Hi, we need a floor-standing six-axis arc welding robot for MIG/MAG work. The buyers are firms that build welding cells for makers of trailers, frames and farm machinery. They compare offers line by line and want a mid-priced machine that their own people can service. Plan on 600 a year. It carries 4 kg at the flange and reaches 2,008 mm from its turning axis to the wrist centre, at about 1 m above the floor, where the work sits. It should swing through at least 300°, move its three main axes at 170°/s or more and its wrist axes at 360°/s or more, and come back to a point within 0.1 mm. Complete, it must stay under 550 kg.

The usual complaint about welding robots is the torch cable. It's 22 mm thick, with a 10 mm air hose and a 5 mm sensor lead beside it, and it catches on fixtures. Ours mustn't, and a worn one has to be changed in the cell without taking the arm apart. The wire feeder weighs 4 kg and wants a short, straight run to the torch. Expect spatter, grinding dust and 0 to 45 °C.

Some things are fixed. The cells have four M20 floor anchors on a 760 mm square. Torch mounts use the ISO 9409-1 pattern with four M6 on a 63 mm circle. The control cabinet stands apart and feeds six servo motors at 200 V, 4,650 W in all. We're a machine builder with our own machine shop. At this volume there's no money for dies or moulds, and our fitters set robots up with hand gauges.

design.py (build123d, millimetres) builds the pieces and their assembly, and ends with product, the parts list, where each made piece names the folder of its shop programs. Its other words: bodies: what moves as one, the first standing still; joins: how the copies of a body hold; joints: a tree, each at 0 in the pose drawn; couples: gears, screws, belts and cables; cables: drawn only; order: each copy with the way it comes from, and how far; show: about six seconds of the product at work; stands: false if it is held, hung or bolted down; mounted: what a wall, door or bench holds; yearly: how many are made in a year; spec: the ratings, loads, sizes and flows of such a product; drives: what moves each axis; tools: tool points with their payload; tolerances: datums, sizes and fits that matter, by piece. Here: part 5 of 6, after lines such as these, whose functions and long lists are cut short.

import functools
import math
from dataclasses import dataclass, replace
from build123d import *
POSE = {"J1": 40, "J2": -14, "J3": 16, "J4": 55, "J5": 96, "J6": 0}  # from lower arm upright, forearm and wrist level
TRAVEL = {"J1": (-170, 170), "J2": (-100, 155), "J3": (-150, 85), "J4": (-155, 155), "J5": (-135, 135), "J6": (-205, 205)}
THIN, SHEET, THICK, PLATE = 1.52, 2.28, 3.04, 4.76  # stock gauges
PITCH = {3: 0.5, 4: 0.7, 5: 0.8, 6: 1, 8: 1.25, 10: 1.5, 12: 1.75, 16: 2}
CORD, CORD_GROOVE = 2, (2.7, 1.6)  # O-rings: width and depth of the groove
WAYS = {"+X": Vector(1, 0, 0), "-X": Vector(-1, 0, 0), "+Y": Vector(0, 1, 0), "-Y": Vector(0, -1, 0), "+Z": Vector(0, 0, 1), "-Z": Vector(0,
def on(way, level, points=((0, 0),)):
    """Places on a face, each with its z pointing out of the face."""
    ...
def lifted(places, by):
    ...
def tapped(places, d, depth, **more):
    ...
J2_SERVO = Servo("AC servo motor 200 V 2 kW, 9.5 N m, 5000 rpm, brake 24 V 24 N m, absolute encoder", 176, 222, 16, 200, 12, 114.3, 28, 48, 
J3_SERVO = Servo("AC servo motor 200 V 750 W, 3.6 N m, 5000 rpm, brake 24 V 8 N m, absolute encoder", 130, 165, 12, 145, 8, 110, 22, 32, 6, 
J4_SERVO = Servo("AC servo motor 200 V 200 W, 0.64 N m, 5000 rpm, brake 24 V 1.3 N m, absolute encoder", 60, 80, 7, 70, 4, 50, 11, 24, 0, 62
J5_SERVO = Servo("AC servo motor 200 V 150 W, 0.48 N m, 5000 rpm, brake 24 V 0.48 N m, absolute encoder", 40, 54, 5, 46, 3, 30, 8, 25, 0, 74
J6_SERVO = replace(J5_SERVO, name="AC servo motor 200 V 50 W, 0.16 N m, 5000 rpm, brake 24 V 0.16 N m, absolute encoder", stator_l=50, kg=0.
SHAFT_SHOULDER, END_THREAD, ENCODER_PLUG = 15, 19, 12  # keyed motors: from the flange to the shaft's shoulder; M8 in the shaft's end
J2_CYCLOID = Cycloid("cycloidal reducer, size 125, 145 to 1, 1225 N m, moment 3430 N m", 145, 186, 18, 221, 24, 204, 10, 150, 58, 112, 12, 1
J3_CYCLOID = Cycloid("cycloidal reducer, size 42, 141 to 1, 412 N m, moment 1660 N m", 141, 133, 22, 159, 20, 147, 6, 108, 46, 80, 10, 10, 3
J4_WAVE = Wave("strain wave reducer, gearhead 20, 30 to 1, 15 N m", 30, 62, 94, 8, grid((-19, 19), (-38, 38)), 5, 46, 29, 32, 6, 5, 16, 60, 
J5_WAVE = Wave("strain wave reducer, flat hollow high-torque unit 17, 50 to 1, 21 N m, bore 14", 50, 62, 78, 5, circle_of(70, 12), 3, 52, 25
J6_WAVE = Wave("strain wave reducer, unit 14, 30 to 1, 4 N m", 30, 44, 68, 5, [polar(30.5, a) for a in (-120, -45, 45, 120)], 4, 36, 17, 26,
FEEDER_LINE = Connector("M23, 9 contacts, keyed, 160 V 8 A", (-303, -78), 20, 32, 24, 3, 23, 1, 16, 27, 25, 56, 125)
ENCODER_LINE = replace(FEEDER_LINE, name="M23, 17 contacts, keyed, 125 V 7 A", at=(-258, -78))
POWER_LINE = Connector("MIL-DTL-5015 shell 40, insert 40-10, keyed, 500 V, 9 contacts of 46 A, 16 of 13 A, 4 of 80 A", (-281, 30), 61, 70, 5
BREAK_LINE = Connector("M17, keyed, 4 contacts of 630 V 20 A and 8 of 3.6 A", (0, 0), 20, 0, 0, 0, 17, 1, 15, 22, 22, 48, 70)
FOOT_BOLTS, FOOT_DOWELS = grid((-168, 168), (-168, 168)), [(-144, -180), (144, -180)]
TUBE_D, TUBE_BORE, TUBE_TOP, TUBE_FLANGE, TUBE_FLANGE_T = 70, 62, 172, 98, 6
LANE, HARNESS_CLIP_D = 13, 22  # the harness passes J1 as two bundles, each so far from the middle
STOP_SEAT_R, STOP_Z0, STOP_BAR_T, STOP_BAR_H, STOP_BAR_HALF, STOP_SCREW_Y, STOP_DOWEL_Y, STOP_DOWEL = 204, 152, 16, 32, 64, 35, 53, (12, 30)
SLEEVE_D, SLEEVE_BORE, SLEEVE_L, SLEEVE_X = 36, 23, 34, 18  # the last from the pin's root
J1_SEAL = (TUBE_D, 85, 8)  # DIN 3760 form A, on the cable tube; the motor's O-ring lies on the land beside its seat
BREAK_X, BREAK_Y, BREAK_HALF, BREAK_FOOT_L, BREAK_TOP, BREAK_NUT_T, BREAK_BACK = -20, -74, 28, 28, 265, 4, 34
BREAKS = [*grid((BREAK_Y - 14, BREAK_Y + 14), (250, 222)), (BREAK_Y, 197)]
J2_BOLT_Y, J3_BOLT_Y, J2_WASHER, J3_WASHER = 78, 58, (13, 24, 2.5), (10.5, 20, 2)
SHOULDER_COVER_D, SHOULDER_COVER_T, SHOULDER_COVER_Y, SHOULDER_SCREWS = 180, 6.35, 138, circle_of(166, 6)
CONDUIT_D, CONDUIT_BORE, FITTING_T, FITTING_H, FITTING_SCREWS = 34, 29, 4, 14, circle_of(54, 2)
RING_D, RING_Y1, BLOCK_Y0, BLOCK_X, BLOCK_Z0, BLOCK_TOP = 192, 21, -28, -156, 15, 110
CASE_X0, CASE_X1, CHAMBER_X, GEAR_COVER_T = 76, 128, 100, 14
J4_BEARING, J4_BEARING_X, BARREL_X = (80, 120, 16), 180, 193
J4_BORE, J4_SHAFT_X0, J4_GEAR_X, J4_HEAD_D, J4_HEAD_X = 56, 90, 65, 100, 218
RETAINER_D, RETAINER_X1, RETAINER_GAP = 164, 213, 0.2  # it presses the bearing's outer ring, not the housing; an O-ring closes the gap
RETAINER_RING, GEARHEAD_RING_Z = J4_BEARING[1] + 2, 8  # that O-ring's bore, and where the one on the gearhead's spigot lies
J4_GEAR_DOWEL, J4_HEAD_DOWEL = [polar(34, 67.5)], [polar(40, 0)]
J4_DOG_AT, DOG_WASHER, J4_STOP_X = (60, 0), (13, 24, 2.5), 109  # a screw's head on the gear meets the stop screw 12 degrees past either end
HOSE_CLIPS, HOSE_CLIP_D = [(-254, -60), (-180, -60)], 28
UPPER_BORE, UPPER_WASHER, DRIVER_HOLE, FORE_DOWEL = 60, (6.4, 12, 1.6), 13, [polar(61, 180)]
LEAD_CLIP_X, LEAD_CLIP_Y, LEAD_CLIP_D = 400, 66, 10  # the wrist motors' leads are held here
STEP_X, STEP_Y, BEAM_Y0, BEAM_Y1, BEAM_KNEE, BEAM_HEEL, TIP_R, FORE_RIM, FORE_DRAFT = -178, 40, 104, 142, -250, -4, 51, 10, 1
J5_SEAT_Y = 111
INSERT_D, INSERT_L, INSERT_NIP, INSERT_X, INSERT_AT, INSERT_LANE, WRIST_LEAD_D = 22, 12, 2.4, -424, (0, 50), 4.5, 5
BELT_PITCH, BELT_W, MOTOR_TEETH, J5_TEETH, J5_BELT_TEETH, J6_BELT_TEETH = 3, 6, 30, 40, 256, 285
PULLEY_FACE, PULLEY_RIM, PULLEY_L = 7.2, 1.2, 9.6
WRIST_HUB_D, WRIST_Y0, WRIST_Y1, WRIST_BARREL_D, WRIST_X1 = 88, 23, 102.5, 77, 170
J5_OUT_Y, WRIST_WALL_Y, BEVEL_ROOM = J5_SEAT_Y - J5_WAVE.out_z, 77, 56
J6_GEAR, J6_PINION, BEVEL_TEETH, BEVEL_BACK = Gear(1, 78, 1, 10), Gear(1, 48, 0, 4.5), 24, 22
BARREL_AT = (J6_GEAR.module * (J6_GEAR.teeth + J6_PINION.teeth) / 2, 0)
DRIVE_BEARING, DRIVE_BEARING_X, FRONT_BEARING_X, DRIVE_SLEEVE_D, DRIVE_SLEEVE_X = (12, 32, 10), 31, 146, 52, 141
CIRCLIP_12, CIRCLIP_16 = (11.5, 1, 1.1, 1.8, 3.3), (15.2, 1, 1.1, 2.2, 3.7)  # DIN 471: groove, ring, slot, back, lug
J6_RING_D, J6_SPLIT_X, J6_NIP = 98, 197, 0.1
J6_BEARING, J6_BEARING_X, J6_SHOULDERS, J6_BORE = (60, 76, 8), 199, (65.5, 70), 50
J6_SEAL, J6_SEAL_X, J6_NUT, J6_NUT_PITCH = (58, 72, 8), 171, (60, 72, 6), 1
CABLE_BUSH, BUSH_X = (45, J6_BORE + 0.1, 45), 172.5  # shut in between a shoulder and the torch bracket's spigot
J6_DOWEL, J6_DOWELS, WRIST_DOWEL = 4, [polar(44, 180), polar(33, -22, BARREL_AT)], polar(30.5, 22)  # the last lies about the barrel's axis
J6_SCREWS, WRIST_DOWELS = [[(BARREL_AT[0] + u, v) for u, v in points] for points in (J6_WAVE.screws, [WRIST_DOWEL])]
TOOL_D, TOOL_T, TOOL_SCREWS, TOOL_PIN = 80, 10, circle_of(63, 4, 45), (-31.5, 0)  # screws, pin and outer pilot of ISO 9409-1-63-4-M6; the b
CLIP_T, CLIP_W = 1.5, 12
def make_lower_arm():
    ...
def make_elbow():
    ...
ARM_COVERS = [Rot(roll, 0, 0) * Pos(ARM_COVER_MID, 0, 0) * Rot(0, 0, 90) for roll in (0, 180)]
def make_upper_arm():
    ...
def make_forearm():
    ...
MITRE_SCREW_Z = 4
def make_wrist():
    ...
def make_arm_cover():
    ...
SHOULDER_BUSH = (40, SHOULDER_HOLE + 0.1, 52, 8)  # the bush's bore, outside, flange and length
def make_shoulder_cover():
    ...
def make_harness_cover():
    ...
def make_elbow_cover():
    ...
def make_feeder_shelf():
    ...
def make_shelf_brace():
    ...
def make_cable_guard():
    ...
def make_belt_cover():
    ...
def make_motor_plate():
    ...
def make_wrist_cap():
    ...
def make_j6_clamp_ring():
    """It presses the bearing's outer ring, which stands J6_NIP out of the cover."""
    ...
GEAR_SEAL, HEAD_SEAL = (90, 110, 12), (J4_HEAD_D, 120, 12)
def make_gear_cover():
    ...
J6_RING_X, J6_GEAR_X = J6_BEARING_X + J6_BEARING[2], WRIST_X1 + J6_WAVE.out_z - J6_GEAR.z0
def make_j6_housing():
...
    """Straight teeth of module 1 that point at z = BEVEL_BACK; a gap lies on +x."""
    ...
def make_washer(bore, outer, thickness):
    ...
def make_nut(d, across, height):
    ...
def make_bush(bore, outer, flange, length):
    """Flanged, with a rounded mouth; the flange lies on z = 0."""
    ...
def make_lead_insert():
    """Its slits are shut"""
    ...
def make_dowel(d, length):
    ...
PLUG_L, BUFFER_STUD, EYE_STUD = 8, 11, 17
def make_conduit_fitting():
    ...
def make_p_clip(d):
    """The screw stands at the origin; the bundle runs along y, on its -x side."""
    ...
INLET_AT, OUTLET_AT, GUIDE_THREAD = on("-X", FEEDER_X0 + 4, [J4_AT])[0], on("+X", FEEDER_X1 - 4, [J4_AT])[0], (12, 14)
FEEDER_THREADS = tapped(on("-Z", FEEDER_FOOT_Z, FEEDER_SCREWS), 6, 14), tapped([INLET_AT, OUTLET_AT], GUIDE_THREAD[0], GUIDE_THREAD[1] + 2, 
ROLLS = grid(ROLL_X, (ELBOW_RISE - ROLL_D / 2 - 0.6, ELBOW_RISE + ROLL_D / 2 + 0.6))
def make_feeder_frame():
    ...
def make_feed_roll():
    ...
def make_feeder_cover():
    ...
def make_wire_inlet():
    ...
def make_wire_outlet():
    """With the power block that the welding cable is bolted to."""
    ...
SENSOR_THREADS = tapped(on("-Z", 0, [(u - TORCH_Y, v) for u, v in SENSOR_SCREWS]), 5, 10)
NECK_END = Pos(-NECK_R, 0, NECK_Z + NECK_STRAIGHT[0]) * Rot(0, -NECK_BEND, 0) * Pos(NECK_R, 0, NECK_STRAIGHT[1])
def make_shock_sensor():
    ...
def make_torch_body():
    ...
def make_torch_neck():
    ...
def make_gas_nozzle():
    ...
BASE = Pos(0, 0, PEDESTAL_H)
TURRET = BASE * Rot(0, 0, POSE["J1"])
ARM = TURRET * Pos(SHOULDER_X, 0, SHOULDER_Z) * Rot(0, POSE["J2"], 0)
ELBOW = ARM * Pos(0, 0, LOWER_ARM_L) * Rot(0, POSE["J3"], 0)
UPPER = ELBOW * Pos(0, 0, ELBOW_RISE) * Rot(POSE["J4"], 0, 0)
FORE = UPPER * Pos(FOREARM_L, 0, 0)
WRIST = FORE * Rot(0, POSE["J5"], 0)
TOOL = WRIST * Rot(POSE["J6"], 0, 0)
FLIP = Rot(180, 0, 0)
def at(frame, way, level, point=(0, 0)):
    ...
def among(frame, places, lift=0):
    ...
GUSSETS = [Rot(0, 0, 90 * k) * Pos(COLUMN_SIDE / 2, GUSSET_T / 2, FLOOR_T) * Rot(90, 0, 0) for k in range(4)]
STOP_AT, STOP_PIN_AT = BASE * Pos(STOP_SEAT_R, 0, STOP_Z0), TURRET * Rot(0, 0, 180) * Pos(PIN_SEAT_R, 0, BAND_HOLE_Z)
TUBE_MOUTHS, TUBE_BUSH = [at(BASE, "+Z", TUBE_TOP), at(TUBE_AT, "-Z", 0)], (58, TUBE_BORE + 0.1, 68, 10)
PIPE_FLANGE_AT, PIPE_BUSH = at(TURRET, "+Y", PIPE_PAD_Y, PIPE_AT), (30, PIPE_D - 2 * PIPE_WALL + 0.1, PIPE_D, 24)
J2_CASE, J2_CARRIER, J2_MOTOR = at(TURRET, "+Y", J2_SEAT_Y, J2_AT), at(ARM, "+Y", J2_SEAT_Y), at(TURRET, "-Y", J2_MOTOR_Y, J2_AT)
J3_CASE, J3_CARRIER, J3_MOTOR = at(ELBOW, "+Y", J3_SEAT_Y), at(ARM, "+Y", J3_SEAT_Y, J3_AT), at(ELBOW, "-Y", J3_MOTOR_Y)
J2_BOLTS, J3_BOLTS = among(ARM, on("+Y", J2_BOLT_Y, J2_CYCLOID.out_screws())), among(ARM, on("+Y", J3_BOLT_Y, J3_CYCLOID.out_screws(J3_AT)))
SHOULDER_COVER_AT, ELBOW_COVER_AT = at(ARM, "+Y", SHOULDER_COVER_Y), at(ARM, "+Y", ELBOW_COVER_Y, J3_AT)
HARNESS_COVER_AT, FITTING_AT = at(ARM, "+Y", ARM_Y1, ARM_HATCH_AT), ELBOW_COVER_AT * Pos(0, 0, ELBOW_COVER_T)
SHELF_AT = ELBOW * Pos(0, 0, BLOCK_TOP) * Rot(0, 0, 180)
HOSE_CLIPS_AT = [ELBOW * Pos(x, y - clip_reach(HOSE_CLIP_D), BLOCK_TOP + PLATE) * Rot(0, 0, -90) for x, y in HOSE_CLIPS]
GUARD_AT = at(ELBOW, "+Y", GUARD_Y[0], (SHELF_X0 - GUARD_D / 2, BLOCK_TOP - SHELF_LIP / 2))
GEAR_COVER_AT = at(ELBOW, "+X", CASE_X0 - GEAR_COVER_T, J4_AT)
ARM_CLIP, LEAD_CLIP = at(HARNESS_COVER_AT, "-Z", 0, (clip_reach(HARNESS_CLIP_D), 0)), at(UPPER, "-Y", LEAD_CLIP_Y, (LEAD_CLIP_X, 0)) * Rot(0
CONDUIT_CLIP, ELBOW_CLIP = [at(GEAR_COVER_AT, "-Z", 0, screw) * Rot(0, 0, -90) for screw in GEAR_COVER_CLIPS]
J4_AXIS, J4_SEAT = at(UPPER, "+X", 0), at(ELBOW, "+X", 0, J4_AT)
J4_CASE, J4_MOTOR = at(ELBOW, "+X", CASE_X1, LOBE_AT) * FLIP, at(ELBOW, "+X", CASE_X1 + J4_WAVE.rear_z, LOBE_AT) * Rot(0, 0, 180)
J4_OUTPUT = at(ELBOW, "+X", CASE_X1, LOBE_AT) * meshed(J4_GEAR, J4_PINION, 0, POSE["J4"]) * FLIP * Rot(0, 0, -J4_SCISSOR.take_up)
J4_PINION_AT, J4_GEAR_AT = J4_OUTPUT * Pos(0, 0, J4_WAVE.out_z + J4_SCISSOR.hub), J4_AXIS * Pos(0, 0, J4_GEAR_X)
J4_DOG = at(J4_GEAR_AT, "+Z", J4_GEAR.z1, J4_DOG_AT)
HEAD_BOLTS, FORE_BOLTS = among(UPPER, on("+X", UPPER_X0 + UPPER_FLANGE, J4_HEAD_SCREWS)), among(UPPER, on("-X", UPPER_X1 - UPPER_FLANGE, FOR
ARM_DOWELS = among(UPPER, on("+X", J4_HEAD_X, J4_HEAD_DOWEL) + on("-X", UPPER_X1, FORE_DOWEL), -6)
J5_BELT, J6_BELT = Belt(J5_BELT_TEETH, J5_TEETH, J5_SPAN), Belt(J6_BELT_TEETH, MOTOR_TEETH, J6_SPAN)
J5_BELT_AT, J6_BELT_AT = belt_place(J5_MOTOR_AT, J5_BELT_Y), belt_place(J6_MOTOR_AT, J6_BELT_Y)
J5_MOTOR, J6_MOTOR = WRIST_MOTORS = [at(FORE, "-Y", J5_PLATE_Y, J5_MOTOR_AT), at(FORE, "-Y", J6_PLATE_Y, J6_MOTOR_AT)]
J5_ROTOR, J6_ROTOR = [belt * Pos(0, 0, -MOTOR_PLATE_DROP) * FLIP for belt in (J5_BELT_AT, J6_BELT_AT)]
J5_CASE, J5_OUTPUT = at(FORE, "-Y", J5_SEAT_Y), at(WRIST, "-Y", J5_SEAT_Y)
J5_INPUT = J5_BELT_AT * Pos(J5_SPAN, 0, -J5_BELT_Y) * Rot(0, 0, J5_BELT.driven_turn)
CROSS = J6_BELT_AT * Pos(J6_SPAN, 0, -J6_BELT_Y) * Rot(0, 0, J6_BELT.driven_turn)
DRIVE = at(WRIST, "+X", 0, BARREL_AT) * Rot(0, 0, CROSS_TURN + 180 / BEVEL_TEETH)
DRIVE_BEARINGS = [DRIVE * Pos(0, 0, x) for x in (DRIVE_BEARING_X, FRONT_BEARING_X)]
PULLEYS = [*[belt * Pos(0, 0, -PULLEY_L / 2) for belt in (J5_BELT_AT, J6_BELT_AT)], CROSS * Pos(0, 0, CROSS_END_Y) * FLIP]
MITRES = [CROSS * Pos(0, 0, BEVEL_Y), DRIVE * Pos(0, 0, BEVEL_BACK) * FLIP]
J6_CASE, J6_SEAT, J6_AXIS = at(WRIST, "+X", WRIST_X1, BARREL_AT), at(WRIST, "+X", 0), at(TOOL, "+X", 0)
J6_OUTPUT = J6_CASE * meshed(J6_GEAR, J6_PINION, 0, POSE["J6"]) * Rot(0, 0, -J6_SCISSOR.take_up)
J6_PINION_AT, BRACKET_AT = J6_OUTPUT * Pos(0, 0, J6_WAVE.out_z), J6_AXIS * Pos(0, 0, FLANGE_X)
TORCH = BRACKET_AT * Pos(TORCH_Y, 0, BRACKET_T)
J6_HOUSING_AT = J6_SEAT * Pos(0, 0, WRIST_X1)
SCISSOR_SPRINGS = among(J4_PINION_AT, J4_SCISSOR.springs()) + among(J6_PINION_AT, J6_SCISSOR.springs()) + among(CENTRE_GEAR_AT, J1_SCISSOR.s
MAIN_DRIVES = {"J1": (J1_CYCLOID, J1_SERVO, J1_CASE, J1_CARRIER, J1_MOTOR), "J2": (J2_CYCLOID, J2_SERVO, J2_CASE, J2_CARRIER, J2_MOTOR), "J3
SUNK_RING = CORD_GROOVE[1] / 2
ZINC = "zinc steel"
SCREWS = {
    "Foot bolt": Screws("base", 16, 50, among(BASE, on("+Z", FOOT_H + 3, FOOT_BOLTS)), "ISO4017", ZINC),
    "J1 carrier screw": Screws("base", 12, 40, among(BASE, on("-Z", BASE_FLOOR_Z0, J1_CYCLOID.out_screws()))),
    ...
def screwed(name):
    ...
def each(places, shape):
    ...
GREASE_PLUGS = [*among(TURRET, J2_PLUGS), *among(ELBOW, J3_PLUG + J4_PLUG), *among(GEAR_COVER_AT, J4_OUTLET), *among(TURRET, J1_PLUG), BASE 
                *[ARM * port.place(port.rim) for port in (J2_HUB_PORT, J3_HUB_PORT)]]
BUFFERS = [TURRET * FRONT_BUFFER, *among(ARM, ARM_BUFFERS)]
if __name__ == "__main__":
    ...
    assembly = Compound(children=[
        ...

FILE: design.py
        J2_CASE * make_cycloid_case(J2_CYCLOID),  # J2 reducer case-1
        J2_CARRIER * make_cycloid_carrier(J2_CYCLOID),  # J2 reducer carrier-1
        J2_MOTOR * make_input_gear(J2_CYCLOID, J2_SERVO),  # J2 reducer input-1
        J2_CASE * Pos(0, 0, -J2_CYCLOID.below / 2) * make_o_ring(J2_CYCLOID.body - 2 * CORD),  # J2 case O-ring-1
        J2_CARRIER * Pos(0, 0, J2_CYCLOID.out_z - SUNK_RING) * make_o_ring(J2_CYCLOID.ring),  # J2 carrier O-ring-1
        J2_MOTOR * Pos(0, 0, SUNK_RING) * make_o_ring(J2_SERVO.ring),  # J2 motor O-ring-1
        J2_MOTOR * make_stator(J2_SERVO),  # J2 motor stator-1
        J2_MOTOR * make_rotor(J2_SERVO),  # J2 motor rotor-1
        J2_MOTOR * make_brake(J2_SERVO),  # J2 brake-1
        J2_MOTOR * make_encoder(J2_SERVO),  # J2 encoder-1
        ARM * make_lower_arm(),  # Lower arm-1
        *each(J2_BOLTS, make_washer(*J2_WASHER)),  # J2 carrier washer
        *each(J3_BOLTS, make_washer(*J3_WASHER)),  # J3 carrier washer
        SHOULDER_COVER_AT * make_shoulder_cover(),  # Shoulder cover-1
        SHOULDER_COVER_AT * Pos(0, 0, SHOULDER_COVER_T) * make_bush(*SHOULDER_BUSH),  # Shoulder bush-1
        HARNESS_COVER_AT * make_harness_cover(),  # Harness cover-1
        ELBOW_COVER_AT * make_elbow_cover(),  # Elbow cover-1
        FITTING_AT * make_conduit_fitting(),  # Conduit fitting-1
        J3_CASE * make_cycloid_case(J3_CYCLOID),  # J3 reducer case-1
        J3_CARRIER * make_cycloid_carrier(J3_CYCLOID),  # J3 reducer carrier-1
        J3_MOTOR * make_input_gear(J3_CYCLOID, J3_SERVO),  # J3 reducer input-1
        J3_CASE * Pos(0, 0, -J3_CYCLOID.below / 2) * make_o_ring(J3_CYCLOID.body - 2 * CORD),  # J3 case O-ring-1
        J3_CARRIER * Pos(0, 0, J3_CYCLOID.out_z - SUNK_RING) * make_o_ring(J3_CYCLOID.ring),  # J3 carrier O-ring-1
        J3_MOTOR * Pos(0, 0, SUNK_RING) * make_o_ring(J3_SERVO.ring),  # J3 motor O-ring-1
        J3_MOTOR * make_stator(J3_SERVO),  # J3 motor stator-1
        J3_MOTOR * make_rotor(J3_SERVO),  # J3 motor rotor-1
        J3_MOTOR * make_brake(J3_SERVO),  # J3 brake-1
        J3_MOTOR * make_encoder(J3_SERVO),  # J3 encoder-1
        ELBOW * make_elbow(),  # Elbow housing-1
        J4_CASE * make_wave_case(J4_WAVE),  # J4 reducer case-1
        J4_CASE * Pos(0, 0, GEARHEAD_RING_Z) * make_o_ring(J4_WAVE.body - 2 * CORD),  # J4 case O-ring-1
        J4_OUTPUT * make_wave_output(J4_WAVE),  # J4 reducer output-1
        J4_CASE * Rot(0, 0, 180) * make_wave_generator(J4_WAVE),  # J4 wave generator-1
        J4_MOTOR * make_stator(J4_SERVO),  # J4 motor stator-1
        J4_MOTOR * make_rotor(J4_SERVO),  # J4 motor rotor-1
        J4_MOTOR * make_brake(J4_SERVO),  # J4 brake-1
        J4_MOTOR * make_encoder(J4_SERVO),  # J4 encoder-1
        J4_PINION_AT * make_j4_pinion(),  # J4 pinion-1
        J4_PINION_AT * J4_SCISSOR.loose_place() * make_j4_scissor_gear(),  # J4 scissor gear-1
        J4_PINION_AT * Pos(0, 0, J4_SCISSOR.circlip_z) * make_circlip(J4_SCISSOR.circlip),  # J4 pinion circlip-1
        *each(SCISSOR_SPRINGS, make_scissor_spring()),  # Scissor spring
        J4_GEAR_AT * make_j4_gear(),  # J4 gear-1
        J4_DOG * make_washer(*DOG_WASHER),  # Dog washer-1
        J4_GEAR_AT * make_cable_guide(),  # Cable guide-1
        J4_AXIS * make_j4_shaft(),  # J4 shaft-1
        J4_AXIS * Pos(0, 0, J4_BEARING_X) * make_inner_ring(J4_BEARING),  # J4 bearing inner ring-1
        J4_SEAT * Pos(0, 0, J4_BEARING_X) * make_outer_ring(J4_BEARING),  # J4 bearing outer ring-1
        J4_AXIS * make_j4_spacer(),  # J4 spacer-1
        at(J4_AXIS, "+Z", J4_SHAFT_X0 - 5, *J4_GEAR_DOWEL) * make_dowel(4, 10),  # J4 gear dowel-1
        J4_SEAT * Pos(0, 0, RETAINER_X0 - SUNK_RING) * make_o_ring(RETAINER_RING),  # Retainer O-ring-1
        J4_SEAT * make_j4_retainer(),  # J4 retainer-1
        J4_SEAT * Pos(0, 0, RETAINER_X1) * FLIP * make_seal(HEAD_SEAL),  # J4 front seal-1
        GEAR_COVER_AT * make_gear_cover(),  # Gear cover-1
        GEAR_COVER_AT * Pos(0, 0, GEAR_COVER_T - GEAR_SEAL[2]) * make_seal(GEAR_SEAL),  # J4 rear seal-1
        CONDUIT_CLIP * make_p_clip(CONDUIT_D),  # Conduit clip-1
        SHELF_AT * make_feeder_shelf(),  # Feeder shelf-1
        at(ELBOW, "-Y", BLOCK_Y0) * make_shelf_brace(),  # Shelf brace-1
        GUARD_AT * make_cable_guard(),  # Cable guard-1
        *each(HOSE_CLIPS_AT, make_p_clip(HOSE_CLIP_D)),  # Hose clip
        ELBOW * make_feeder_frame(),  # Feeder frame-1
        *each([ELBOW * Pos(x, 0, z) for x, z in ROLLS], make_feed_roll()),  # Feed roll
        ELBOW * make_feeder_cover(),  # Feeder cover-1
        ELBOW * INLET_AT * make_wire_inlet(),  # Wire inlet-1
        ELBOW * OUTLET_AT * make_wire_outlet(),  # Wire outlet-1
        UPPER * make_upper_arm(),  # Upper arm-1
        *each(ARM_DOWELS, make_dowel(6, 12)),  # Arm dowel
        *each(HEAD_BOLTS, make_washer(*UPPER_WASHER)),  # Upper arm washer
        *each(FORE_BOLTS, make_washer(*UPPER_WASHER)),  # Forearm washer
        LEAD_CLIP * make_p_clip(LEAD_CLIP_D),  # Lead clip-1
        LEAD_CLIP * Pos(0, 0, 2 * CLIP_T) * make_nut(5, 8, 4.7),  # Lead clip nut-1
        *each(among(UPPER, ARM_COVERS), make_arm_cover()),  # Arm cover
        FORE * make_forearm(),  # Forearm-1
        at(FORE, "+X", INSERT_X, INSERT_AT) * make_lead_insert(),  # Lead insert-1
        at(FORE, "-Y", BEAM_Y1 + THICK) * make_belt_cover(),  # Belt cover-1
        *each(lifted(WRIST_MOTORS, -THICK), make_motor_plate()),  # Motor plate
        J5_MOTOR * make_stator(J5_SERVO),  # J5 motor stator-1
        J5_ROTOR * make_rotor(J5_SERVO),  # J5 motor rotor-1
        J5_MOTOR * make_brake(J5_SERVO),  # J5 brake-1
        J5_MOTOR * make_encoder(J5_SERVO),  # J5 encoder-1
        J6_MOTOR * make_stator(J6_SERVO),  # J6 motor stator-1
        J6_ROTOR * make_rotor(J6_SERVO),  # J6 motor rotor-1
        J6_MOTOR * make_brake(J6_SERVO),  # J6 brake-1
        J6_MOTOR * make_encoder(J6_SERVO),  # J6 encoder-1
        *each(PULLEYS, make_pulley()),  # Pulley
        *each(PULLEYS, make_set_screw(PULLEY_L / 2)),  # Pulley set screw
        J5_BELT_AT * make_belt(J5_BELT),  # J5 belt-1
        J6_BELT_AT * make_belt(J6_BELT),  # J6 belt-1
        J5_INPUT * Pos(0, 0, J5_PULLEY_Y) * make_j5_pulley(),  # J5 pulley-1
        J5_INPUT * Pos(0, 0, IDLER_Y) * make_outer_ring(IDLER_BEARING),  # Pulley bearing outer ring-1
        CROSS * Pos(0, 0, IDLER_Y) * make_inner_ring(IDLER_BEARING),  # Pulley bearing inner ring-1
        J5_CASE * make_wave_case(J5_WAVE),  # J5 reducer case-1
        J5_OUTPUT * make_wave_output(J5_WAVE),  # J5 reducer output-1
        J5_INPUT * Pos(0, 0, J5_SEAT_Y) * FLIP * make_wave_generator(J5_WAVE),  # J5 wave generator-1
        WRIST * make_wrist(),  # Wrist-1
        at(WRIST, "-Y", WRIST_Y0) * make_wrist_cap(),  # Wrist cap-1
        CROSS * make_cross_shaft(),  # Cross shaft-1
        at(WRIST, "-Y", J5_OUT_Y) * make_outer_ring(CROSS_BEARING),  # Cross bearing outer ring-1
        at(WRIST, "-Y", J5_OUT_Y) * make_inner_ring(CROSS_BEARING),  # Cross bearing inner ring-1
        *each(MITRES, make_mitre_gear()),  # Mitre gear
        *each(MITRES, make_set_screw(MITRE_SCREW_Z)),  # Mitre set screw
        DRIVE * make_drive_shaft(),  # Drive shaft-1
        *each(DRIVE_BEARINGS, make_outer_ring(DRIVE_BEARING)),  # Drive bearing outer ring
        *each(DRIVE_BEARINGS, make_inner_ring(DRIVE_BEARING)),  # Drive bearing inner ring
        DRIVE * Pos(0, 0, DRIVE_CIRCLIP_X) * make_circlip(CIRCLIP_12),  # Drive circlip-1
        at(WRIST, "+X", 0, BARREL_AT) * make_drive_sleeve(),  # Drive sleeve-1
        at(WRIST, "+X", WAVE_WASHER_X, BARREL_AT) * make_wave_washer(),  # Wave washer-1
        J6_CASE * make_wave_case(J6_WAVE),  # J6 reducer case-1
        J6_OUTPUT * make_wave_output(J6_WAVE),  # J6 reducer output-1
        DRIVE * Pos(0, 0, WRIST_X1) * make_wave_generator(J6_WAVE),  # J6 wave generator-1
        J6_PINION_AT * make_j6_pinion(),  # J6 pinion-1
        J6_PINION_AT * J6_SCISSOR.loose_place() * make_j6_scissor_gear(),  # J6 scissor gear-1
        J6_PINION_AT * Pos(0, 0, J6_SCISSOR.circlip_z) * make_circlip(J6_SCISSOR.circlip),  # J6 pinion circlip-1
        at(WRIST, "+X", WRIST_X1 - J6_WAVE.flange_t - 6, *WRIST_DOWELS) * make_dowel(J6_DOWEL, 16),  # Wrist dowel-1
        J6_HOUSING_AT * make_j6_housing(),  # J6 housing-1
        J6_SEAT * Pos(0, 0, J6_SEAL_X) * make_seal(J6_SEAL),  # J6 seal-1
        *each(among(J6_SEAT, on("+Z", J6_SPLIT_X - 5, J6_DOWELS)), make_dowel(J6_DOWEL, 10)),  # J6 dowel
        J6_SEAT * Pos(0, 0, J6_SPLIT_X) * make_j6_cover(),  # J6 cover-1
        J6_SEAT * Pos(0, 0, J6_RING_X) * make_j6_clamp_ring(),  # J6 clamp ring-1
        J6_SEAT * Pos(0, 0, J6_BEARING_X) * make_outer_ring(J6_BEARING),  # J6 bearing outer ring-1
        J6_AXIS * Pos(0, 0, J6_BEARING_X) * make_inner_ring(J6_BEARING),  # J6 bearing inner ring-1
        J6_AXIS * Pos(0, 0, J6_GEAR_X) * make_j6_gear(),  # J6 gear-1
        at(J6_AXIS, "+X", J6_KEY_FLOOR, (0, J6_KEY_X)) * make_key(),  # J6 key-1
        J6_AXIS * Pos(0, 0, J6_GEAR_X - J6_NUT[2]) * make_j6_nut(),  # J6 nut-1
        J6_AXIS * make_tool_flange(),  # Tool flange-1
        J6_AXIS * Pos(0, 0, BUSH_X) * make_washer(*CABLE_BUSH),  # Cable bush-1
        BRACKET_AT * Pos(*TOOL_PIN, -5.5) * make_dowel(6, 12),  # Flange dowel-1
        BRACKET_AT * make_torch_bracket(),  # Torch bracket-1
        TORCH * make_shock_sensor(),  # Shock sensor-1
        TORCH * make_torch_body(),  # Torch body-1
        TORCH * make_torch_neck(),  # Torch neck-1
        TORCH * NECK_END * make_gas_nozzle(),  # Gas nozzle-1
        *screwed("Foot bolt"),  # Foot bolt
        *screwed("J1 carrier screw"),  # J1 carrier screw
        *screwed("Tube screw"),  # Tube screw
        *screwed("Side cover screw"),  # Side cover screw
        *screwed("Lid screw"),  # Lid screw
        *screwed("Socket plate screw"),  # Socket plate screw
        *screwed("Socket screw"),  # Socket screw
        *screwed("Power socket screw"),  # Power socket screw
        *screwed("Stop block screw"),  # Stop block screw
        *screwed("Base clip screw"),  # Base clip screw
        *screwed("Drum screw"),  # Drum screw
        *screwed("Earth screw"),  # Earth screw
        *screwed("J1 case screw"),  # J1 case screw
        *screwed("Centre gear screw"),  # Centre gear screw
        *screwed("J1 end screw with thread lock"),  # J1 end screw with thread lock
        *screwed("J1 motor screw"),  # J1 motor screw
        *screwed("Stop pin screw"),  # Stop pin screw
        *screwed("Turret screw"),  # Turret screw
        *screwed("Harness bracket screw"),  # Harness bracket screw
        *screwed("Turret clip screw"),  # Turret clip screw
        *screwed("Deck screw"),  # Deck screw
        *screwed("Board screw"),  # Board screw
        *screwed("Battery cover screw"),  # Battery cover screw
        *screwed("Pipe flange screw"),  # Pipe flange screw
        *screwed("Arm fitting screw"),  # Arm fitting screw
        *screwed("Turret pad screw"),  # Turret pad screw
        *screwed("J2 case screw"),  # J2 case screw
        *screwed("J2 motor screw"),  # J2 motor screw
        *screwed("J2 end screw"),  # J2 end screw
        *screwed("J2 carrier screw"),  # J2 carrier screw
        *screwed("J3 carrier screw"),  # J3 carrier screw
        *screwed("Shoulder cover screw"),  # Shoulder cover screw
        *screwed("Elbow cover screw"),  # Elbow cover screw
        *screwed("Harness cover screw"),  # Harness cover screw
        *screwed("Arm clip screw"),  # Arm clip screw
        *screwed("Arm pad screw"),  # Arm pad screw
        *screwed("J3 case screw"),  # J3 case screw
        *screwed("J3 motor screw"),  # J3 motor screw
        *screwed("J3 end screw"),  # J3 end screw
        *screwed("Retainer screw"),  # Retainer screw
        *screwed("Gearhead screw"),  # Gearhead screw
        *screwed("J4 motor screw"),  # J4 motor screw
        *screwed("J4 pinion screw"),  # J4 pinion screw
        *screwed("J4 gear screw"),  # J4 gear screw
        *screwed("J4 dog screw"),  # J4 dog screw
        *screwed("J4 stop screw"),  # J4 stop screw
        *screwed("Guide screw"),  # Guide screw
        *screwed("Gear cover screw"),  # Gear cover screw
        *screwed("Elbow clip screw"),  # Elbow clip screw
        *screwed("Cover blanking screw"),  # Cover blanking screw
        *screwed("Shelf screw with thread lock"),  # Shelf screw with thread lock
        *screwed("Brace screw with thread lock"),  # Brace screw with thread lock
        *screwed("Feeder screw with thread lock"),  # Feeder screw with thread lock
        *screwed("Hose clip screw"),  # Hose clip screw
        *screwed("Upper arm screw"),  # Upper arm screw
        *screwed("Forearm screw"),  # Forearm screw
        *screwed("Lead clip screw"),  # Lead clip screw
        *screwed("Collar screw"),  # Collar screw
        *screwed("Beam screw"),  # Beam screw
        *screwed("Arm cover screw"),  # Arm cover screw
        *screwed("Belt cover screw"),  # Belt cover screw
        *screwed("Wrist motor screw"),  # Wrist motor screw
        *screwed("Motor plate screw"),  # Motor plate screw
        *screwed("J5 case screw"),  # J5 case screw
        *screwed("J5 pulley screw"),  # J5 pulley screw
        *screwed("Wrist screw"),  # Wrist screw
        *screwed("Wrist cap screw"),  # Wrist cap screw
        *screwed("J6 end screw with thread lock"),  # J6 end screw with thread lock
        *screwed("J6 housing screw"),  # J6 housing screw
        *screwed("J6 cover screw"),  # J6 cover screw
        *screwed("J6 ring screw"),  # J6 ring screw
        *screwed("J6 grease screw"),  # J6 grease screw
        *screwed("J6 outlet screw"),  # J6 outlet screw
        *screwed("J6 pinion screw"),  # J6 pinion screw
        *screwed("Bracket screw"),  # Bracket screw
        *screwed("Sensor screw"),  # Sensor screw
    ])


# ================================================================ the product
WHITE, BLUE, GREY, BLACK = "#e9e5d8 paint", "#2d5a92 paint", "#55595e paint", "#17181a paint"
IRON, CAST_ALLOY, MILD, SHEET_STEEL, ALLOY = "cast iron", "aluminium A356", "mild steel S235", "steel DC01", "aluminium 6061-T6"
GEAR_STEEL, SHAFT_STEEL = "case-hardening steel 16MnCr5", "alloy steel 42CrMo4"
MADE = {
    "Floor plate": (MILD, GREY), "Column": (MILD, GREY), "Gusset": (MILD, GREY), "Top plate": (MILD, GREY),
    "Base": (IRON, BLUE), "Side cover": (SHEET_STEEL, BLUE), "Box lid": (SHEET_STEEL, BLUE), "Socket plate": (MILD, BLUE),
    "Stop block": ("steel C45", "blackened steel"), "Stop pin": ("structural steel S355", "blackened steel"), "Cable tube": ("steel C45", "steel"),
    "Turntable": (IRON, BLUE), "Centre gear": (GEAR_STEEL, "steel"), "J1 pinion": (GEAR_STEEL, "steel"),
    "Turret": (IRON, WHITE), "Deck cover": (SHEET_STEEL, WHITE), "Battery case": (ALLOY, WHITE), "Battery cover": (MILD, WHITE), "Battery board": ("FR4", "green plastic"),
    "Lower arm": (CAST_ALLOY, WHITE), "Shoulder cover": (MILD, WHITE), "Elbow cover": (MILD, WHITE),
    "Elbow housing": (CAST_ALLOY, WHITE), "J4 pinion": (GEAR_STEEL, "steel"), "J4 gear": (GEAR_STEEL, "steel"), "J4 shaft": (SHAFT_STEEL, "steel"), "J4 retainer": (ALLOY, WHITE), "Gear cover": (ALLOY, WHITE), "Cable guide": ("acetal (POM)", "black plastic"),
    "Feeder shelf": (MILD, WHITE), "Shelf brace": (MILD, WHITE), "Cable guard": (MILD, WHITE),
    "Upper arm": (CAST_ALLOY, WHITE), "Arm cover": (SHEET_STEEL, WHITE), "Forearm": (CAST_ALLOY, WHITE), "Belt cover": ("aluminium 5052-H32", WHITE), "Motor plate": (MILD, ZINC), "J5 pulley": (ALLOY, "aluminium"),
    "Wrist": (CAST_ALLOY, WHITE), "Wrist cap": (SHEET_STEEL, WHITE), "Cross shaft": (SHAFT_STEEL, "steel"), "Drive shaft": (SHAFT_STEEL, "steel"),
    "J6 housing": (ALLOY, WHITE), "J6 cover": (ALLOY, WHITE), "J6 pinion": (GEAR_STEEL, "steel"), "J6 gear": (GEAR_STEEL, "steel"), "Tool flange": (SHAFT_STEEL, "steel"), "Torch bracket": (ALLOY, "black anodised aluminium"),
    "J1 scissor gear": (GEAR_STEEL, "steel"), "J4 scissor gear": (GEAR_STEEL, "steel"), "J6 scissor gear": (GEAR_STEEL, "steel"), "Scissor spring": ("spring steel", "steel"), "J4 spacer": ("steel C45", "steel"), "J6 nut": ("steel C45", "steel"), "J6 clamp ring": (SHEET_STEEL, WHITE),
    "Harness bracket": (MILD, ZINC), "Cable pipe": (MILD, GREY), "Pipe flange": (MILD, GREY), "Harness cover": ("aluminium 5052-H32", WHITE),
    "Drive sleeve": (ALLOY, "aluminium"), "Connector bracket": (MILD, ZINC),
}
COUNTS = {"Gusset": 4, "Foot washer": 4, "Foot dowel": 2, "Stop dowel": 2, "Turret dowel": 2, "Arm dowel": 2, "Pipe bush": 2, "Lifting eye": 2, "Hose clip": 2, "Feed roll": 4, "Arm cover": 2, "Motor plate": 2, "J6 dowel": 2,
          "Tube bush": 2, "Drive bearing inner ring": 2, "Drive bearing outer ring": 2, **{f"Break {part}": len(BREAKS) for part in ("socket", "nut", "plug")},
          "J2 carrier washer": len(J2_BOLTS), "J3 carrier washer": len(J3_BOLTS), "Upper arm washer": len(HEAD_BOLTS), "Forearm washer": len(FORE_BOLTS), **{name: len(s.places) for name, s in SCREWS.items()}}


def copies(names):
    """Names parted by commas; one without a number stands for all of its copies."""
    return [copy for name in names.split(", ") for copy in ([name] if name[-1].isdigit() else [f"{name}-{k + 1}" for k in range(COUNTS.get(name, 1))])]


def point(frame, *p):
    return [round(v, 4) for v in (frame * Pos(*p)).position] if p else point(frame, 0, 0, 0)


def heading(frame, *d):
    return [round(v, 7) for v in (frame * Pos(*(d or (0, 0, 1)))).position - frame.position]


def threads(holes):
    return [{"male": False, "d": holes.d, "pitch": holes.pitch, "from": point(p), "to": point(p, 0, 0, -holes.depth)} for p in holes.places]


def stud(d, length, pitch=None):
    return [{"male": True, "d": d, "pitch": pitch or PITCH[d], "from": [0, 0, 0], "to": [0, 0, -length]}]


def bought(name, grams, material="steel", finish="steel", **more):
    return {"bought": name, "material": material, "finish": finish, "grams": round(grams, 1), **more}


def servo_pieces(joint, m):
    shaft = {"threads": threads(tapped(on("-Z", -m.shaft_l), 8, END_THREAD))} if m.key else {}
    return {f"{joint} motor stator": bought(m.name, 580 * m.kg, finish=BLACK), f"{joint} motor rotor": bought(m.name, 220 * m.kg, **shaft),
            f"{joint} brake": bought(m.name, 170 * m.kg, finish=BLACK), f"{joint} encoder": bought(m.name, 30 * m.kg, "aluminium", BLACK)}


def main_drive_pieces(joint):
    c, m = MAIN_DRIVES[joint][:2]
    sleeve = {"threads": threads(SLEEVE_THREADS)} if joint == "J1" else {}
    return {**servo_pieces(joint, m), f"{joint} reducer case": bought(c.name, 400 * c.kg), f"{joint} reducer carrier": bought(c.name, 560 * c.kg, threads=threads(carrier_threads(c))), f"{joint} reducer input": bought(c.name, (60 if sleeve else 25) * c.kg, **sleeve),
            **{f"{joint} {seat} O-ring": {"bought": f"ORING {bore}x{CORD}"} for seat, bore in (("case", c.body - 2 * CORD), ("carrier", c.ring), ("motor", m.ring))}}


def wave_pieces(joint, w, case=(), generator=()):
    return {f"{joint} reducer case": bought(w.name, 0.5 * w.grams, threads=list(case)), f"{joint} reducer output": bought(w.name, 0.38 * w.grams, threads=threads(output_threads(w))),
            f"{joint} wave generator": bought(w.name, 0.12 * w.grams, threads=list(generator))}


def hub_pieces(hub, screw, name, grams, material, z):
    thread = lambda male, r0, r1: [{"male": male, "d": SET_SCREW, "pitch": PITCH[SET_SCREW], "from": [r0, 0, z], "to": [r1, 0, z]}]
    tip = SMALL_SHAFT / 2 - FLAT
    return {hub: bought(name, grams, material, material, threads=thread(False, SMALL_SHAFT / 2, HUB_D / 2)), screw: bought(name, 0.4, finish="blackened steel", threads=thread(True, tip, tip + SET_SCREW_L))}


def coupling(c, male, z0, z1):
    return [{"male": male, "d": c.thread, "pitch": c.pitch, "from": [0, 0, z0], "to": [0, 0, z1]}]


def connector_pieces(line, c):
    return {f"{line} socket": bought(f"circular {'flange' if c.flange else 'panel'} socket {c.name}", 0.36 * c.grams, "aluminium", "aluminium", threads=coupling(c, True, 5 if c.flange else -1, c.nose)),
            f"{line} plug": bought(f"circular cable plug {c.name}", 0.64 * c.grams, "aluminium", "aluminium", threads=coupling(c, False, 5, c.nose))}


def made_thread(male, z0, z1):
    return [{"male": male, "d": J6_NUT[0], "pitch": J6_NUT_PITCH, "from": [0, 0, z0], "to": [0, 0, z1]}]


def clip_piece(d):
    return bought(f"P-clip {d} mm, steel with rubber lining, M5", 0.6 * d, finish="black rubber")


def bush_piece(size, grams):
    return bought("polymer flanged bush {:g} x {:.0f}, flange {:.0f}, {} long".format(*size), grams, "acetal (POM)", "black plastic")


def seal_piece(size, grams):
    return bought("rotary shaft seal {} x {} x {}, type A, nbr".format(*size), grams, "rubber", "black rubber")

def belt_piece(belt):
    return bought(f"timing belt round-tooth {BELT_PITCH} mm pitch, {BELT_W} wide, endless, {BELT_PITCH * belt.teeth} long, {belt.teeth} teeth", belt.teeth / 25, "rubber", "black rubber", flexible=True)


FEEDER, TORCH_NAME = "robot wire feeder, four rolls, servo motor 42 V 70 W with encoder, 22 m/min", "robot welding torch 350 A, air cooled, with shock sensor"
CROSSED, SLIM_CROSSED = "crossed roller bearing 80 x 120 x 16, split outer ring, 42.1 kN", "crossed roller bearing 60 x 76 x 8, preloaded, sealed, 5.8 kN"
URETHANE = "#d9c45a plastic"
PIECES = {
    **{name: {"folder": name.lower().replace(" ", "_"), "material": material, "finish": finish} for name, (material, finish) in MADE.items()},
    **{name: {"bought": f"{s.standard} M{s.d}x{s.length}", "finish": s.finish} for name, s in SCREWS.items()},
    **main_drive_pieces("J1"), **main_drive_pieces("J2"), **main_drive_pieces("J3"), **servo_pieces("J4", J4_SERVO), **servo_pieces("J5", J5_SERVO), **servo_pieces("J6", J6_SERVO),
    **wave_pieces("J4", J4_WAVE, case=threads(GEARHEAD_THREADS)), **wave_pieces("J5", J5_WAVE, generator=threads(GENERATOR_THREADS)), **wave_pieces("J6", J6_WAVE),
    **hub_pieces("Pulley", "Pulley set screw", f"timing pulley HTD 3M, {MOTOR_TEETH} teeth, {BELT_W} mm belt, without hub, bore {SMALL_SHAFT}", 14, "aluminium", PULLEY_L / 2),
    **hub_pieces("Mitre gear", "Mitre set screw", f"mitre gear, module 1, {BEVEL_TEETH} teeth, hardened, bore {SMALL_SHAFT}", 30, "steel", MITRE_SCREW_Z),
    **{f"{name} bearing {race} ring": {"bought": f"BEARING {number}"} for name, number in (("Pulley", 688), ("Cross", 608), ("Drive", 6201)) for race in ("inner", "outer")},
    "J4 bearing outer ring": bought(CROSSED, 402), "J4 bearing inner ring": bought(CROSSED, 298), "J6 bearing outer ring": bought(SLIM_CROSSED, 52), "J6 bearing inner ring": bought(SLIM_CROSSED, 42),
    "J4 pinion circlip": bought("shaft circlip DIN 471 16 x 1, groove 15.2 x 1.1", 0.7, "spring steel", "blackened steel", flexible=True),
    **{name: bought("shaft circlip DIN 471 12 x 1, groove 11.5 x 1.1", 0.5, "spring steel", "blackened steel", flexible=True) for name in ("J6 pinion circlip", "Drive circlip")},
    "Wave washer": bought("wave spring washer for bearing 6205, 51.6 x 43.5 x 0.6, 100 N", 2.9, "spring steel", flexible=True),
    "J1 seal": seal_piece(J1_SEAL, 32), "J4 rear seal": seal_piece(GEAR_SEAL, 80), "J4 front seal": seal_piece(HEAD_SEAL, 90), "J6 seal": seal_piece(J6_SEAL, 24),
    "J4 case O-ring": {"bought": f"ORING {J4_WAVE.body - 2 * CORD}x{CORD}"}, "Retainer O-ring": {"bought": f"ORING {RETAINER_RING}x{CORD}"},
    "J5 belt": belt_piece(J5_BELT), "J6 belt": belt_piece(J6_BELT),
    "Cable bush": bought("polymer sleeve bush 45 x 50 x 45", 24, "acetal (POM)", "black plastic"),
    "Tube bush": bush_piece(TUBE_BUSH, 8), "Pipe bush": bush_piece(PIPE_BUSH, 6), "Shoulder bush": bush_piece(SHOULDER_BUSH, 5),
    "Lead insert": bought(f"slit sealing insert for a bore of {INSERT_D}, {INSERT_L} long, two cables of {WRIST_LEAD_D}, nbr", 5, "rubber", "black rubber"),
    "J6 key": bought("feather key 4 x 4 x 10, round ends, steel C45", 1.2),
    "Foot washer": {"bought": "ISO7089 M16", "finish": ZINC}, "Earth washer": {"bought": "ISO7089 M6", "finish": ZINC}, "Tube O-ring": {"bought": f"ORING {TUBE_D - 2 * CORD}x{CORD}"},
    "J2 carrier washer": {"bought": "ISO7089 M12"}, "J3 carrier washer": {"bought": "ISO7089 M10"}, "Dog washer": {"bought": "ISO7089 M12"}, "End washer": bought("washer DIN 440 9 x 28 x 3", 13),
    "Turret dowel": {"bought": "ISO2338 10x24"}, "J6 dowel": {"bought": "ISO2338 4x10"}, "Flange dowel": {"bought": "ISO2338 6x12"},
    "Foot dowel": {"bought": "ISO2338 10x24"}, "Stop dowel": {"bought": "ISO2338 {}x{}".format(*STOP_DOWEL)}, "J4 gear dowel": {"bought": "ISO2338 4x10"}, "Arm dowel": {"bought": "ISO2338 6x12"}, "Wrist dowel": {"bought": "ISO2338 4x16"},
    "Upper arm washer": {"bought": "ISO7089 M6"}, "Forearm washer": {"bought": "ISO7089 M6"}, "Lead clip nut": {"bought": "ISO4032 M5"},
    **connector_pieces("Feeder", FEEDER_LINE), **connector_pieces("Encoder", ENCODER_LINE), **connector_pieces("Power", POWER_LINE), **connector_pieces("Break", BREAK_LINE),
    "Break nut": bought("lock nut M17 x 1 for a panel socket", 4, "brass", "nickel", threads=coupling(BREAK_LINE, False, 0, BREAK_NUT_T)),
    "Stop buffer": bought(f"urethane buffer sleeve {SLEEVE_D} x {SLEEVE_BORE} x {SLEEVE_L}", 23, "TPU", "black rubber"),
    "Buffer": bought("urethane buffer 30 x 24, stud M8", 32, "TPU", URETHANE, threads=stud(8, BUFFER_STUD)), "Back buffer": bought("urethane buffer 40 x 25, stud M8", 55, "TPU", "#d5d9a0 plastic", threads=stud(8, BUFFER_STUD)),
    "Lifting eye": bought("eye bolt DIN 580 M10", 93, finish=ZINC, threads=stud(10, EYE_STUD)),
    "Grease plug": bought("screw plug DIN 906 M10 x 1", 4, finish="blackened steel", threads=stud(10, PLUG_L, 1)),
    "Conduit fitting": bought(f"flanged swivel fitting for conduit {CONDUIT_D}", 40, "aluminium", GREY),
    "Harness clip": clip_piece(HARNESS_CLIP_D), "Conduit clip": clip_piece(CONDUIT_D), "Lead clip": clip_piece(LEAD_CLIP_D), "Hose clip": bought(f"P-clip {HOSE_CLIP_D} mm, nylon, M5", 3, "PA6", "#dcdcdc plastic"),
    "Battery pack": bought("encoder battery pack, three lithium thionyl chloride cells AA, 3.6 V 7.2 Ah, with plug", 58, "PVC", "#28407a plastic"),
    "Feeder frame": bought(FEEDER, 3050, "aluminium", "#3c3e44 plastic", threads=[t for holes in FEEDER_THREADS for t in threads(holes)]), "Feed roll": bought(FEEDER, 130), "Feeder cover": bought(FEEDER, 130, "PC", "clear"),
    "Wire inlet": bought(FEEDER, 60, "brass", "brass", threads=stud(*GUIDE_THREAD, 1)), "Wire outlet": bought(FEEDER, 240, "brass", "brass", threads=stud(*GUIDE_THREAD, 1)),
    "Shock sensor": bought(TORCH_NAME, 380, "aluminium", "steel", threads=threads(SENSOR_THREADS)), "Torch body": bought(TORCH_NAME, 520, "PA6-GF30", "#222326 plastic"),
    "Torch neck": bought(TORCH_NAME, 520, "brass", "#55524f paint"), "Gas nozzle": bought(TORCH_NAME, 170, "copper", "nickel"),
}
PIECES["Tool flange"]["threads"], PIECES["J6 nut"]["threads"] = made_thread(True, *J6_THREAD), made_thread(False, 0, J6_NUT[2])
J4_LAST, J6_LAST = len(J4_SCISSOR.spring_angles), len(J4_SCISSOR.spring_angles + J6_SCISSOR.spring_angles)
J4_SPRINGS, J6_SPRINGS, J1_SPRINGS = [", ".join(f"Scissor spring-{k + 1}" for k in numbers) for numbers in (range(J4_LAST), range(J4_LAST, J6_LAST), range(J6_LAST, len(SCISSOR_SPRINGS)))]


def motor_case(joint):
    return f"{joint} motor stator, {joint} brake, {joint} encoder"


MEMBERS = {
    "base": "Base",
    "turret": f"Turntable, J1 seal, Stop pin, Stop buffer, Turret dowel, Turret, Deck cover, Battery case, Battery pack, Battery board, Battery cover, Lifting eye, Back buffer, Buffer-1, Grease plug-1, Grease plug-2, Grease plug-6, "
              "Harness bracket, Harness clip-3, Harness clip-4, Connector bracket, Break socket, Break nut, Break plug, Cable pipe, Pipe flange, Pipe bush, "
              f"J1 reducer case, J1 case O-ring, J1 motor O-ring, {motor_case('J1')}, J2 reducer case, J2 case O-ring, J2 motor O-ring, {motor_case('J2')}",
    "J1 input": f"J1 reducer input, Centre gear, J1 scissor gear, {J1_SPRINGS}",
    "J1 rotor": "J1 motor rotor, J1 pinion, End washer",
    "J2 rotor": "J2 motor rotor, J2 reducer input",
    "lower arm": "Lower arm, J2 reducer carrier, J2 carrier O-ring, J3 reducer carrier, J3 carrier O-ring, J2 carrier washer, J3 carrier washer, Shoulder cover, Shoulder bush, Harness cover, Harness clip-5, Elbow cover, Conduit fitting, Buffer-2, Buffer-3, Grease plug-10, Grease plug-11",
    "elbow": f"Elbow housing, J3 reducer case, J3 case O-ring, J3 motor O-ring, {motor_case('J3')}, J4 reducer case, J4 case O-ring, {motor_case('J4')}, J4 bearing outer ring, Retainer O-ring, J4 retainer, J4 front seal, Gear cover, J4 rear seal, "
             "Grease plug-3, Grease plug-4, Grease plug-5, Feeder shelf, Shelf brace, Cable guard, Hose clip, Harness clip-6, Conduit clip, "
             "Feeder frame, Feed roll, Feeder cover, Wire inlet, Wire outlet",
    "J3 rotor": "J3 motor rotor, J3 reducer input",
    "J4 rotor": "J4 motor rotor, J4 wave generator",
    "J4 pinion": f"J4 pinion, J4 reducer output, J4 scissor gear, J4 pinion circlip, {J4_SPRINGS}",
    "forearm": f"Upper arm, J4 shaft, J4 gear, Dog washer, Cable guide, J4 bearing inner ring, J4 spacer, J4 gear dowel, Arm dowel, Upper arm washer, Forearm washer, Lead clip, Lead clip nut, "
               f"Arm cover, Forearm, Lead insert, Belt cover, Motor plate, {motor_case('J5')}, {motor_case('J6')}, J5 belt, J6 belt, J5 reducer case",
    "J5 rotor": "J5 motor rotor, Pulley-1, Pulley set screw-1",
    "J6 rotor": "J6 motor rotor, Pulley-2, Pulley set screw-2",
    "J5 input": "J5 wave generator, J5 pulley, Pulley bearing outer ring",
    "wrist": "Wrist, J5 reducer output, Wrist cap, Cross bearing outer ring, Drive bearing outer ring, Drive sleeve, Wave washer, J6 reducer case, J6 housing, J6 dowel, J6 cover, J6 bearing outer ring, J6 clamp ring, J6 seal, Wrist dowel, Grease plug-8, Grease plug-9",
    "cross shaft": "Cross shaft, Cross bearing inner ring, Pulley bearing inner ring, Pulley-3, Pulley set screw-3, Mitre gear-1, Mitre set screw-1",
    "drive shaft": "Drive shaft, Drive bearing inner ring, Drive circlip, Mitre gear-2, Mitre set screw-2, J6 wave generator",
    "J6 pinion": f"J6 pinion, J6 reducer output, J6 scissor gear, J6 pinion circlip, {J6_SPRINGS}",
    "flange": "Tool flange, Cable bush, J6 gear, J6 key, J6 bearing inner ring, J6 nut, Flange dowel, Torch bracket, Shock sensor, Torch body, Torch neck, Gas nozzle",
}


def hinge(name, parent, child, place):
    travel = {"range": [end - POSE[name] for end in TRAVEL[name]]} if name in TRAVEL else {}
    return {"name": name, "type": "hinge", "on": parent, "moves": child, "at": point(place), "axis": heading(place), **travel}


def couple(follows, drive, ratio, between, **more):
    return {"follows": follows, "drive": drive, "ratio": ratio, "between": copies(between), **more}


def drive(joint, by, rated, peak, speed, **more):
    return {"joint": joint, "by": copies(by), "rated": rated, "peak": peak, "speed": speed, "brake": True, **more}


def move(seconds, *angles, **more):
    return {"move": dict(zip(POSE, angles)), "seconds": seconds, **more}


def joined(kind, *pairs):
    return [[a, b, kind] for first, second in pairs for a in copies(first) for b in copies(second)]


def put(names, frame=None, way="+Z", travel=60, **more):
    step = {"put": [names] if names[0] == "@" else copies(names), **more}
    return {**step, "from": heading(frame, *WAYS[way]), "travel": travel} if frame else step


def screw_in(names, *only):
    """One step for each way that these screws point."""
    steps = []
    for name in names.split(", "):
        s, ways = SCREWS[name], {}
        for k, place in enumerate(s.places):
            if not only or k + 1 in only:
                ways.setdefault(tuple(round(v, 3) + 0 for v in heading(place)), (place, []))[1].append(f"{name}-{k + 1}")
        steps += [put(", ".join(group), place, travel=s.length + 15) for place, group in ways.values()]
    return steps


def one_by_one(name, places, first=1, travel=30):
    return [put(f"{name}-{first + k}", place, travel=travel) for k, place in enumerate(places)]


def group(name, *steps):
    return {"group": name, "steps": list(steps)}


def motor_parts(joint):
    return f"{motor_case(joint)}, {joint} motor rotor"


def reducer_group(joint):
    return put(f"{joint} reducer case, {joint} reducer carrier, {joint} reducer input"), put(f"{joint} case O-ring", in_place="opened")  # O-rings are stretched into their grooves


def coaxial_drive(joint):
    """Reducer from one side, motor from the other, and the end screw that draws the input gear onto the shaft."""
    _, _, case, _, motor = MAIN_DRIVES[joint]
    return [put(f"@{joint} reducer", case, travel=120), *screw_in(f"{joint} case screw"), put(f"@{joint} motor", motor, travel=200), *screw_in(f"{joint} motor screw, {joint} end screw"), put(f"{joint} carrier O-ring", case, travel=20)]


def wrist_motor_group(joint, k):
    motor = WRIST_MOTORS[k - 1]
    return group(f"{joint} motor", put(motor_parts(joint)), put(f"Motor plate-{k}", motor, "-Z", 40),
                 *screw_in("Wrist motor screw", *range(4 * k - 3, 4 * k + 1)), put(f"Pulley-{k}, Pulley set screw-{k}", motor, "-Z", 40))


def scissor_pinion(joint, pinion, springs):
    """The springs are laid in at their free length. The service pin that winds them, and is drawn once the wheel is home, has no step"""
    return [put(f"{joint} pinion", pinion), *screw_in(f"{joint} pinion screw"), put(springs, pinion), put(f"{joint} scissor gear", pinion), put(f"{joint} pinion circlip", pinion)]


def through_window(name):
    return {"put": copies(name), "path": [heading(UPPER, 0, 8 - LEAD_CLIP_Y, 0), heading(UPPER, 0, 0, 100)]}


ORDER = [
    put("Floor plate"), put("Column", BASE), *[put(f"Gusset-{k + 1}", BASE) for k in range(len(GUSSETS))], put("Top plate", BASE), put("Foot dowel", BASE),
    group("J1 reducer", *reducer_group("J1"), put("J1 scissor gear", BASE), put(J1_SPRINGS, BASE), put("Centre gear", BASE), *screw_in("Centre gear screw")),
    group("J1 motor", put(motor_parts("J1")), put("J1 motor O-ring", BASE, "-Z"), put("J1 pinion", BASE, "-Z"), put("End washer", BASE, "-Z"), *screw_in("J1 end screw with thread lock")),
    group("turret", put("Turntable"), put("J1 seal", BASE, travel=80), put("@J1 reducer", BASE, "-Z", 120), *screw_in("J1 case screw"),
          put("Harness bracket", BASE), put("Connector bracket", BASE), *screw_in("Harness bracket screw"),
          put("Break socket", TURRET, "+X", 30), put("Break nut", TURRET, "-X", 30), put("Break plug", TURRET, "-X", 30),
          put("Turret dowel", BASE), put("Turret", BASE, travel=200), *screw_in("Turret screw"), put("Stop pin", STOP_PIN_AT, "+X"), *screw_in("Stop pin screw"), put("Stop buffer", STOP_PIN_AT, "+X"),
          put("@J1 motor", BASE, travel=540), *screw_in("J1 motor screw"), put("J1 carrier O-ring", BASE, "-Z")),
    group("cable tube", put("Cable tube"), *one_by_one("Tube bush", TUBE_MOUTHS), put("Tube O-ring", in_place="opened")),  # stretched into its groove
    group("socket plate", put("Socket plate"), put("Feeder socket, Encoder socket, Power socket", BASE, "-Z"), *screw_in("Socket screw, Power socket screw")),
    group("base", put("Base"), put("Stop block", BASE, "+X"), *screw_in("Stop block screw"), put("Stop dowel", BASE, "+X"), put("@turret", BASE, travel=200), *screw_in("J1 carrier screw"),
          put("@cable tube", BASE, "-Z", 200), *screw_in("Tube screw"),
          put("Earth washer", BASE), *screw_in("Earth screw"), put("@socket plate", BASE, "-Z"), *screw_in("Socket plate screw")),
    put("@base", BASE, travel=100), *[{"put": copies(f"{name}-{k + 1}"), "path": [[0, 0, 70], [0, 2 * y, 0]]} for name in ("Foot washer", "Foot bolt") for k, (_, y) in enumerate(FOOT_BOLTS)],
    {"put": copies("Harness clip-1, Harness clip-2"), "path": [[-30, 0, 0], [0, 0, 100]]}, put("Harness clip-3, Harness clip-4", BASE, travel=80), *screw_in("Base clip screw, Turret clip screw"),
    put("Grease plug-6", BASE, travel=200), put("Grease plug-7", GREASE_PLUGS[6], travel=20),
    {"put": copies("Deck cover"), "path": [[0, 0, 50], heading(TURRET, -400, 0, 0)]}, *screw_in("Deck screw"),
    put("Lifting eye", BASE), put("Back buffer", BASE), put("Buffer-1", BUFFERS[0]), *screw_in("Turret pad screw, Drum screw"),
    *[group(f"{joint} reducer", *reducer_group(joint)) for joint in ("J2", "J3")],
    *[group(f"{joint} motor", put(motor_parts(joint)), put(f"{joint} motor O-ring", MAIN_DRIVES[joint][4], "-Z", 70)) for joint in ("J2", "J3")],
    *coaxial_drive("J2"),
    group("lower arm", put("Lower arm"), *one_by_one("Buffer", BUFFERS[1:], 2), *screw_in("Arm pad screw")),
    put("@lower arm", ARM, "+Y", 150), put("J2 carrier washer", ARM, "+Y", 80), *screw_in("J2 carrier screw"),
    group("J4 retainer", put("J4 retainer"), put("J4 front seal", ELBOW, "+X", 30)),
    group("J4 gear", put("J4 gear"), put("Dog washer", J4_DOG), *screw_in("J4 dog screw")),
    group("gear cover", put("Gear cover"), put("J4 rear seal", ELBOW, "+X", 30), put("Grease plug-5", GREASE_PLUGS[4], travel=20)),
    group("J4 reducer", put("J4 reducer case, J4 reducer output, J4 wave generator"), put("J4 case O-ring", in_place="opened")),  # stretched into its groove
    group("elbow", put("Elbow housing"), *coaxial_drive("J3"), put("J4 bearing inner ring, J4 bearing outer ring", ELBOW, "+X"), put("Retainer O-ring", ELBOW, "+X", 20), put("@J4 retainer", ELBOW, "+X"), *screw_in("Retainer screw"),
          put("@J4 reducer", ELBOW, "+X", 130), *screw_in("Gearhead screw"), put(motor_parts("J4"), ELBOW, "+X", 100), *screw_in("J4 motor screw"),
          *scissor_pinion("J4", J4_PINION_AT, J4_SPRINGS)),
    put("@elbow", ARM, "-Y", 200), put("J3 carrier washer", ARM, "+Y"), *screw_in("J3 carrier screw"),
    *one_by_one("Grease plug", GREASE_PLUGS[:4], travel=20), *one_by_one("Grease plug", GREASE_PLUGS[9:], 10, 20),
    group("drive shaft", put("Drive shaft"), put("Drive bearing inner ring-1, Drive bearing outer ring-1", WRIST, "-X"), put("Drive circlip", WRIST, "-X", 30), put("Mitre gear-2, Mitre set screw-2", WRIST, "-X", 30),
          put("Drive sleeve", WRIST, "+X", 140), put("Drive bearing inner ring-2, Drive bearing outer ring-2", WRIST, "+X", 40)),
    group("J5 pulley", put("J5 pulley"), put("Pulley bearing inner ring, Pulley bearing outer ring", WRIST, "+Y", 20)),
    group("wrist", put("Wrist"), put("Cross bearing inner ring, Cross bearing outer ring", WRIST, "+Y"), put("Wrist dowel", WRIST, "+X")),
    group("J6 housing", put("J6 housing"), put("J6 seal", WRIST, "+X"), put("J6 dowel", WRIST, "+X"), *screw_in("J6 grease screw")),
    group("flange", put("Tool flange"), put("Cable bush", WRIST, "+X"), put("J6 clamp ring", WRIST, "-X"), put("J6 bearing inner ring, J6 bearing outer ring", WRIST, "-X"), put("J6 key", TOOL, "+Y", 30),
          put("J6 cover", WRIST, "-X"), put("J6 gear", WRIST, "-X", 40), put("J6 nut", WRIST, "-X", 30)),
    wrist_motor_group("J5", 1), wrist_motor_group("J6", 2),
    group("forearm", put("Forearm"), put("J5 reducer case, J5 reducer output, J5 wave generator", FORE, "+Y", 90), *screw_in("J5 case screw"), put("@wrist", FORE, "-Y"), *screw_in("Wrist screw"),
          put("Cross shaft", FORE, "+Y", 130), put("@J5 pulley", FORE, "+Y"), *screw_in("J5 pulley screw"), put("@drive shaft", WRIST, "+X", 180), put("Mitre gear-1, Mitre set screw-1", FORE, "-Y"),
          put("Wave washer", WRIST, "+X", 30), put("J6 reducer case, J6 reducer output, J6 wave generator", WRIST, "+X"), *screw_in("J6 end screw with thread lock"), put("@J6 housing", WRIST, "+X"), *screw_in("J6 housing screw"),
          *scissor_pinion("J6", J6_PINION_AT, J6_SPRINGS), put("@flange", WRIST, "+X"), *screw_in("J6 cover screw, J6 ring screw, J6 outlet screw"),
          *one_by_one("Grease plug", GREASE_PLUGS[7:9], 8), put("Wrist cap", FORE, "-Y"), *screw_in("Wrist cap screw"), put("Arm dowel-2", ELBOW, "-X"), put("Lead insert", ELBOW, "-X", 40),
          put("@J5 motor", FORE, "+Y", 190), put("@J6 motor", FORE, "+Y", 190),
          # The belts are endless: each is laid on with its motor slid in, and tensioned in the plate's slots
          put("J5 belt", in_place="wound"), put("Pulley-3, Pulley set screw-3", FORE, "+Y", 40), put("J6 belt", in_place="wound"), *screw_in("Motor plate screw, Beam screw")),
    group("J4 shaft", put("J4 shaft"), put("Arm dowel-1", ELBOW, "+X"), put("J4 gear dowel", ELBOW, "-X")),
    group("upper arm", put("Upper arm"), put("@J4 shaft", ELBOW, "-X"), *[put(name, ELBOW, "+X", 420) for name in ("Upper arm washer", "Upper arm screw")],
          put("@forearm", ELBOW, "+X"), *[put(name, ELBOW, "-X", 520) for name in ("Forearm washer", "Forearm screw")],
          through_window("Lead clip"), *screw_in("Lead clip screw, Collar screw"), through_window("Lead clip nut")),
    put("@upper arm", ELBOW, "+X", 150), put("J4 spacer", ELBOW, "-X", 120), put("@J4 gear", ELBOW, "-X"), *screw_in("J4 gear screw, J4 stop screw"),
    put("@gear cover", ELBOW, "-X", 40), *screw_in("Gear cover screw, Cover blanking screw"), put("Cable guide", ELBOW, "-X", 30), *screw_in("Guide screw"),
    put("Conduit clip, Harness clip-6", ELBOW, "-X"), *screw_in("Elbow clip screw"),
    group("shoulder cover", put("Shoulder cover"), put("Shoulder bush", ARM, "+Y")),
    group("cable pipe", put("Cable pipe"), put("Pipe flange", TURRET, "-Y", 30), put("Pipe bush", TURRET, "-Y", 30)),
    group("harness cover", put("Harness cover"), put("Harness clip-5", ARM_CLIP), *screw_in("Arm clip screw")),
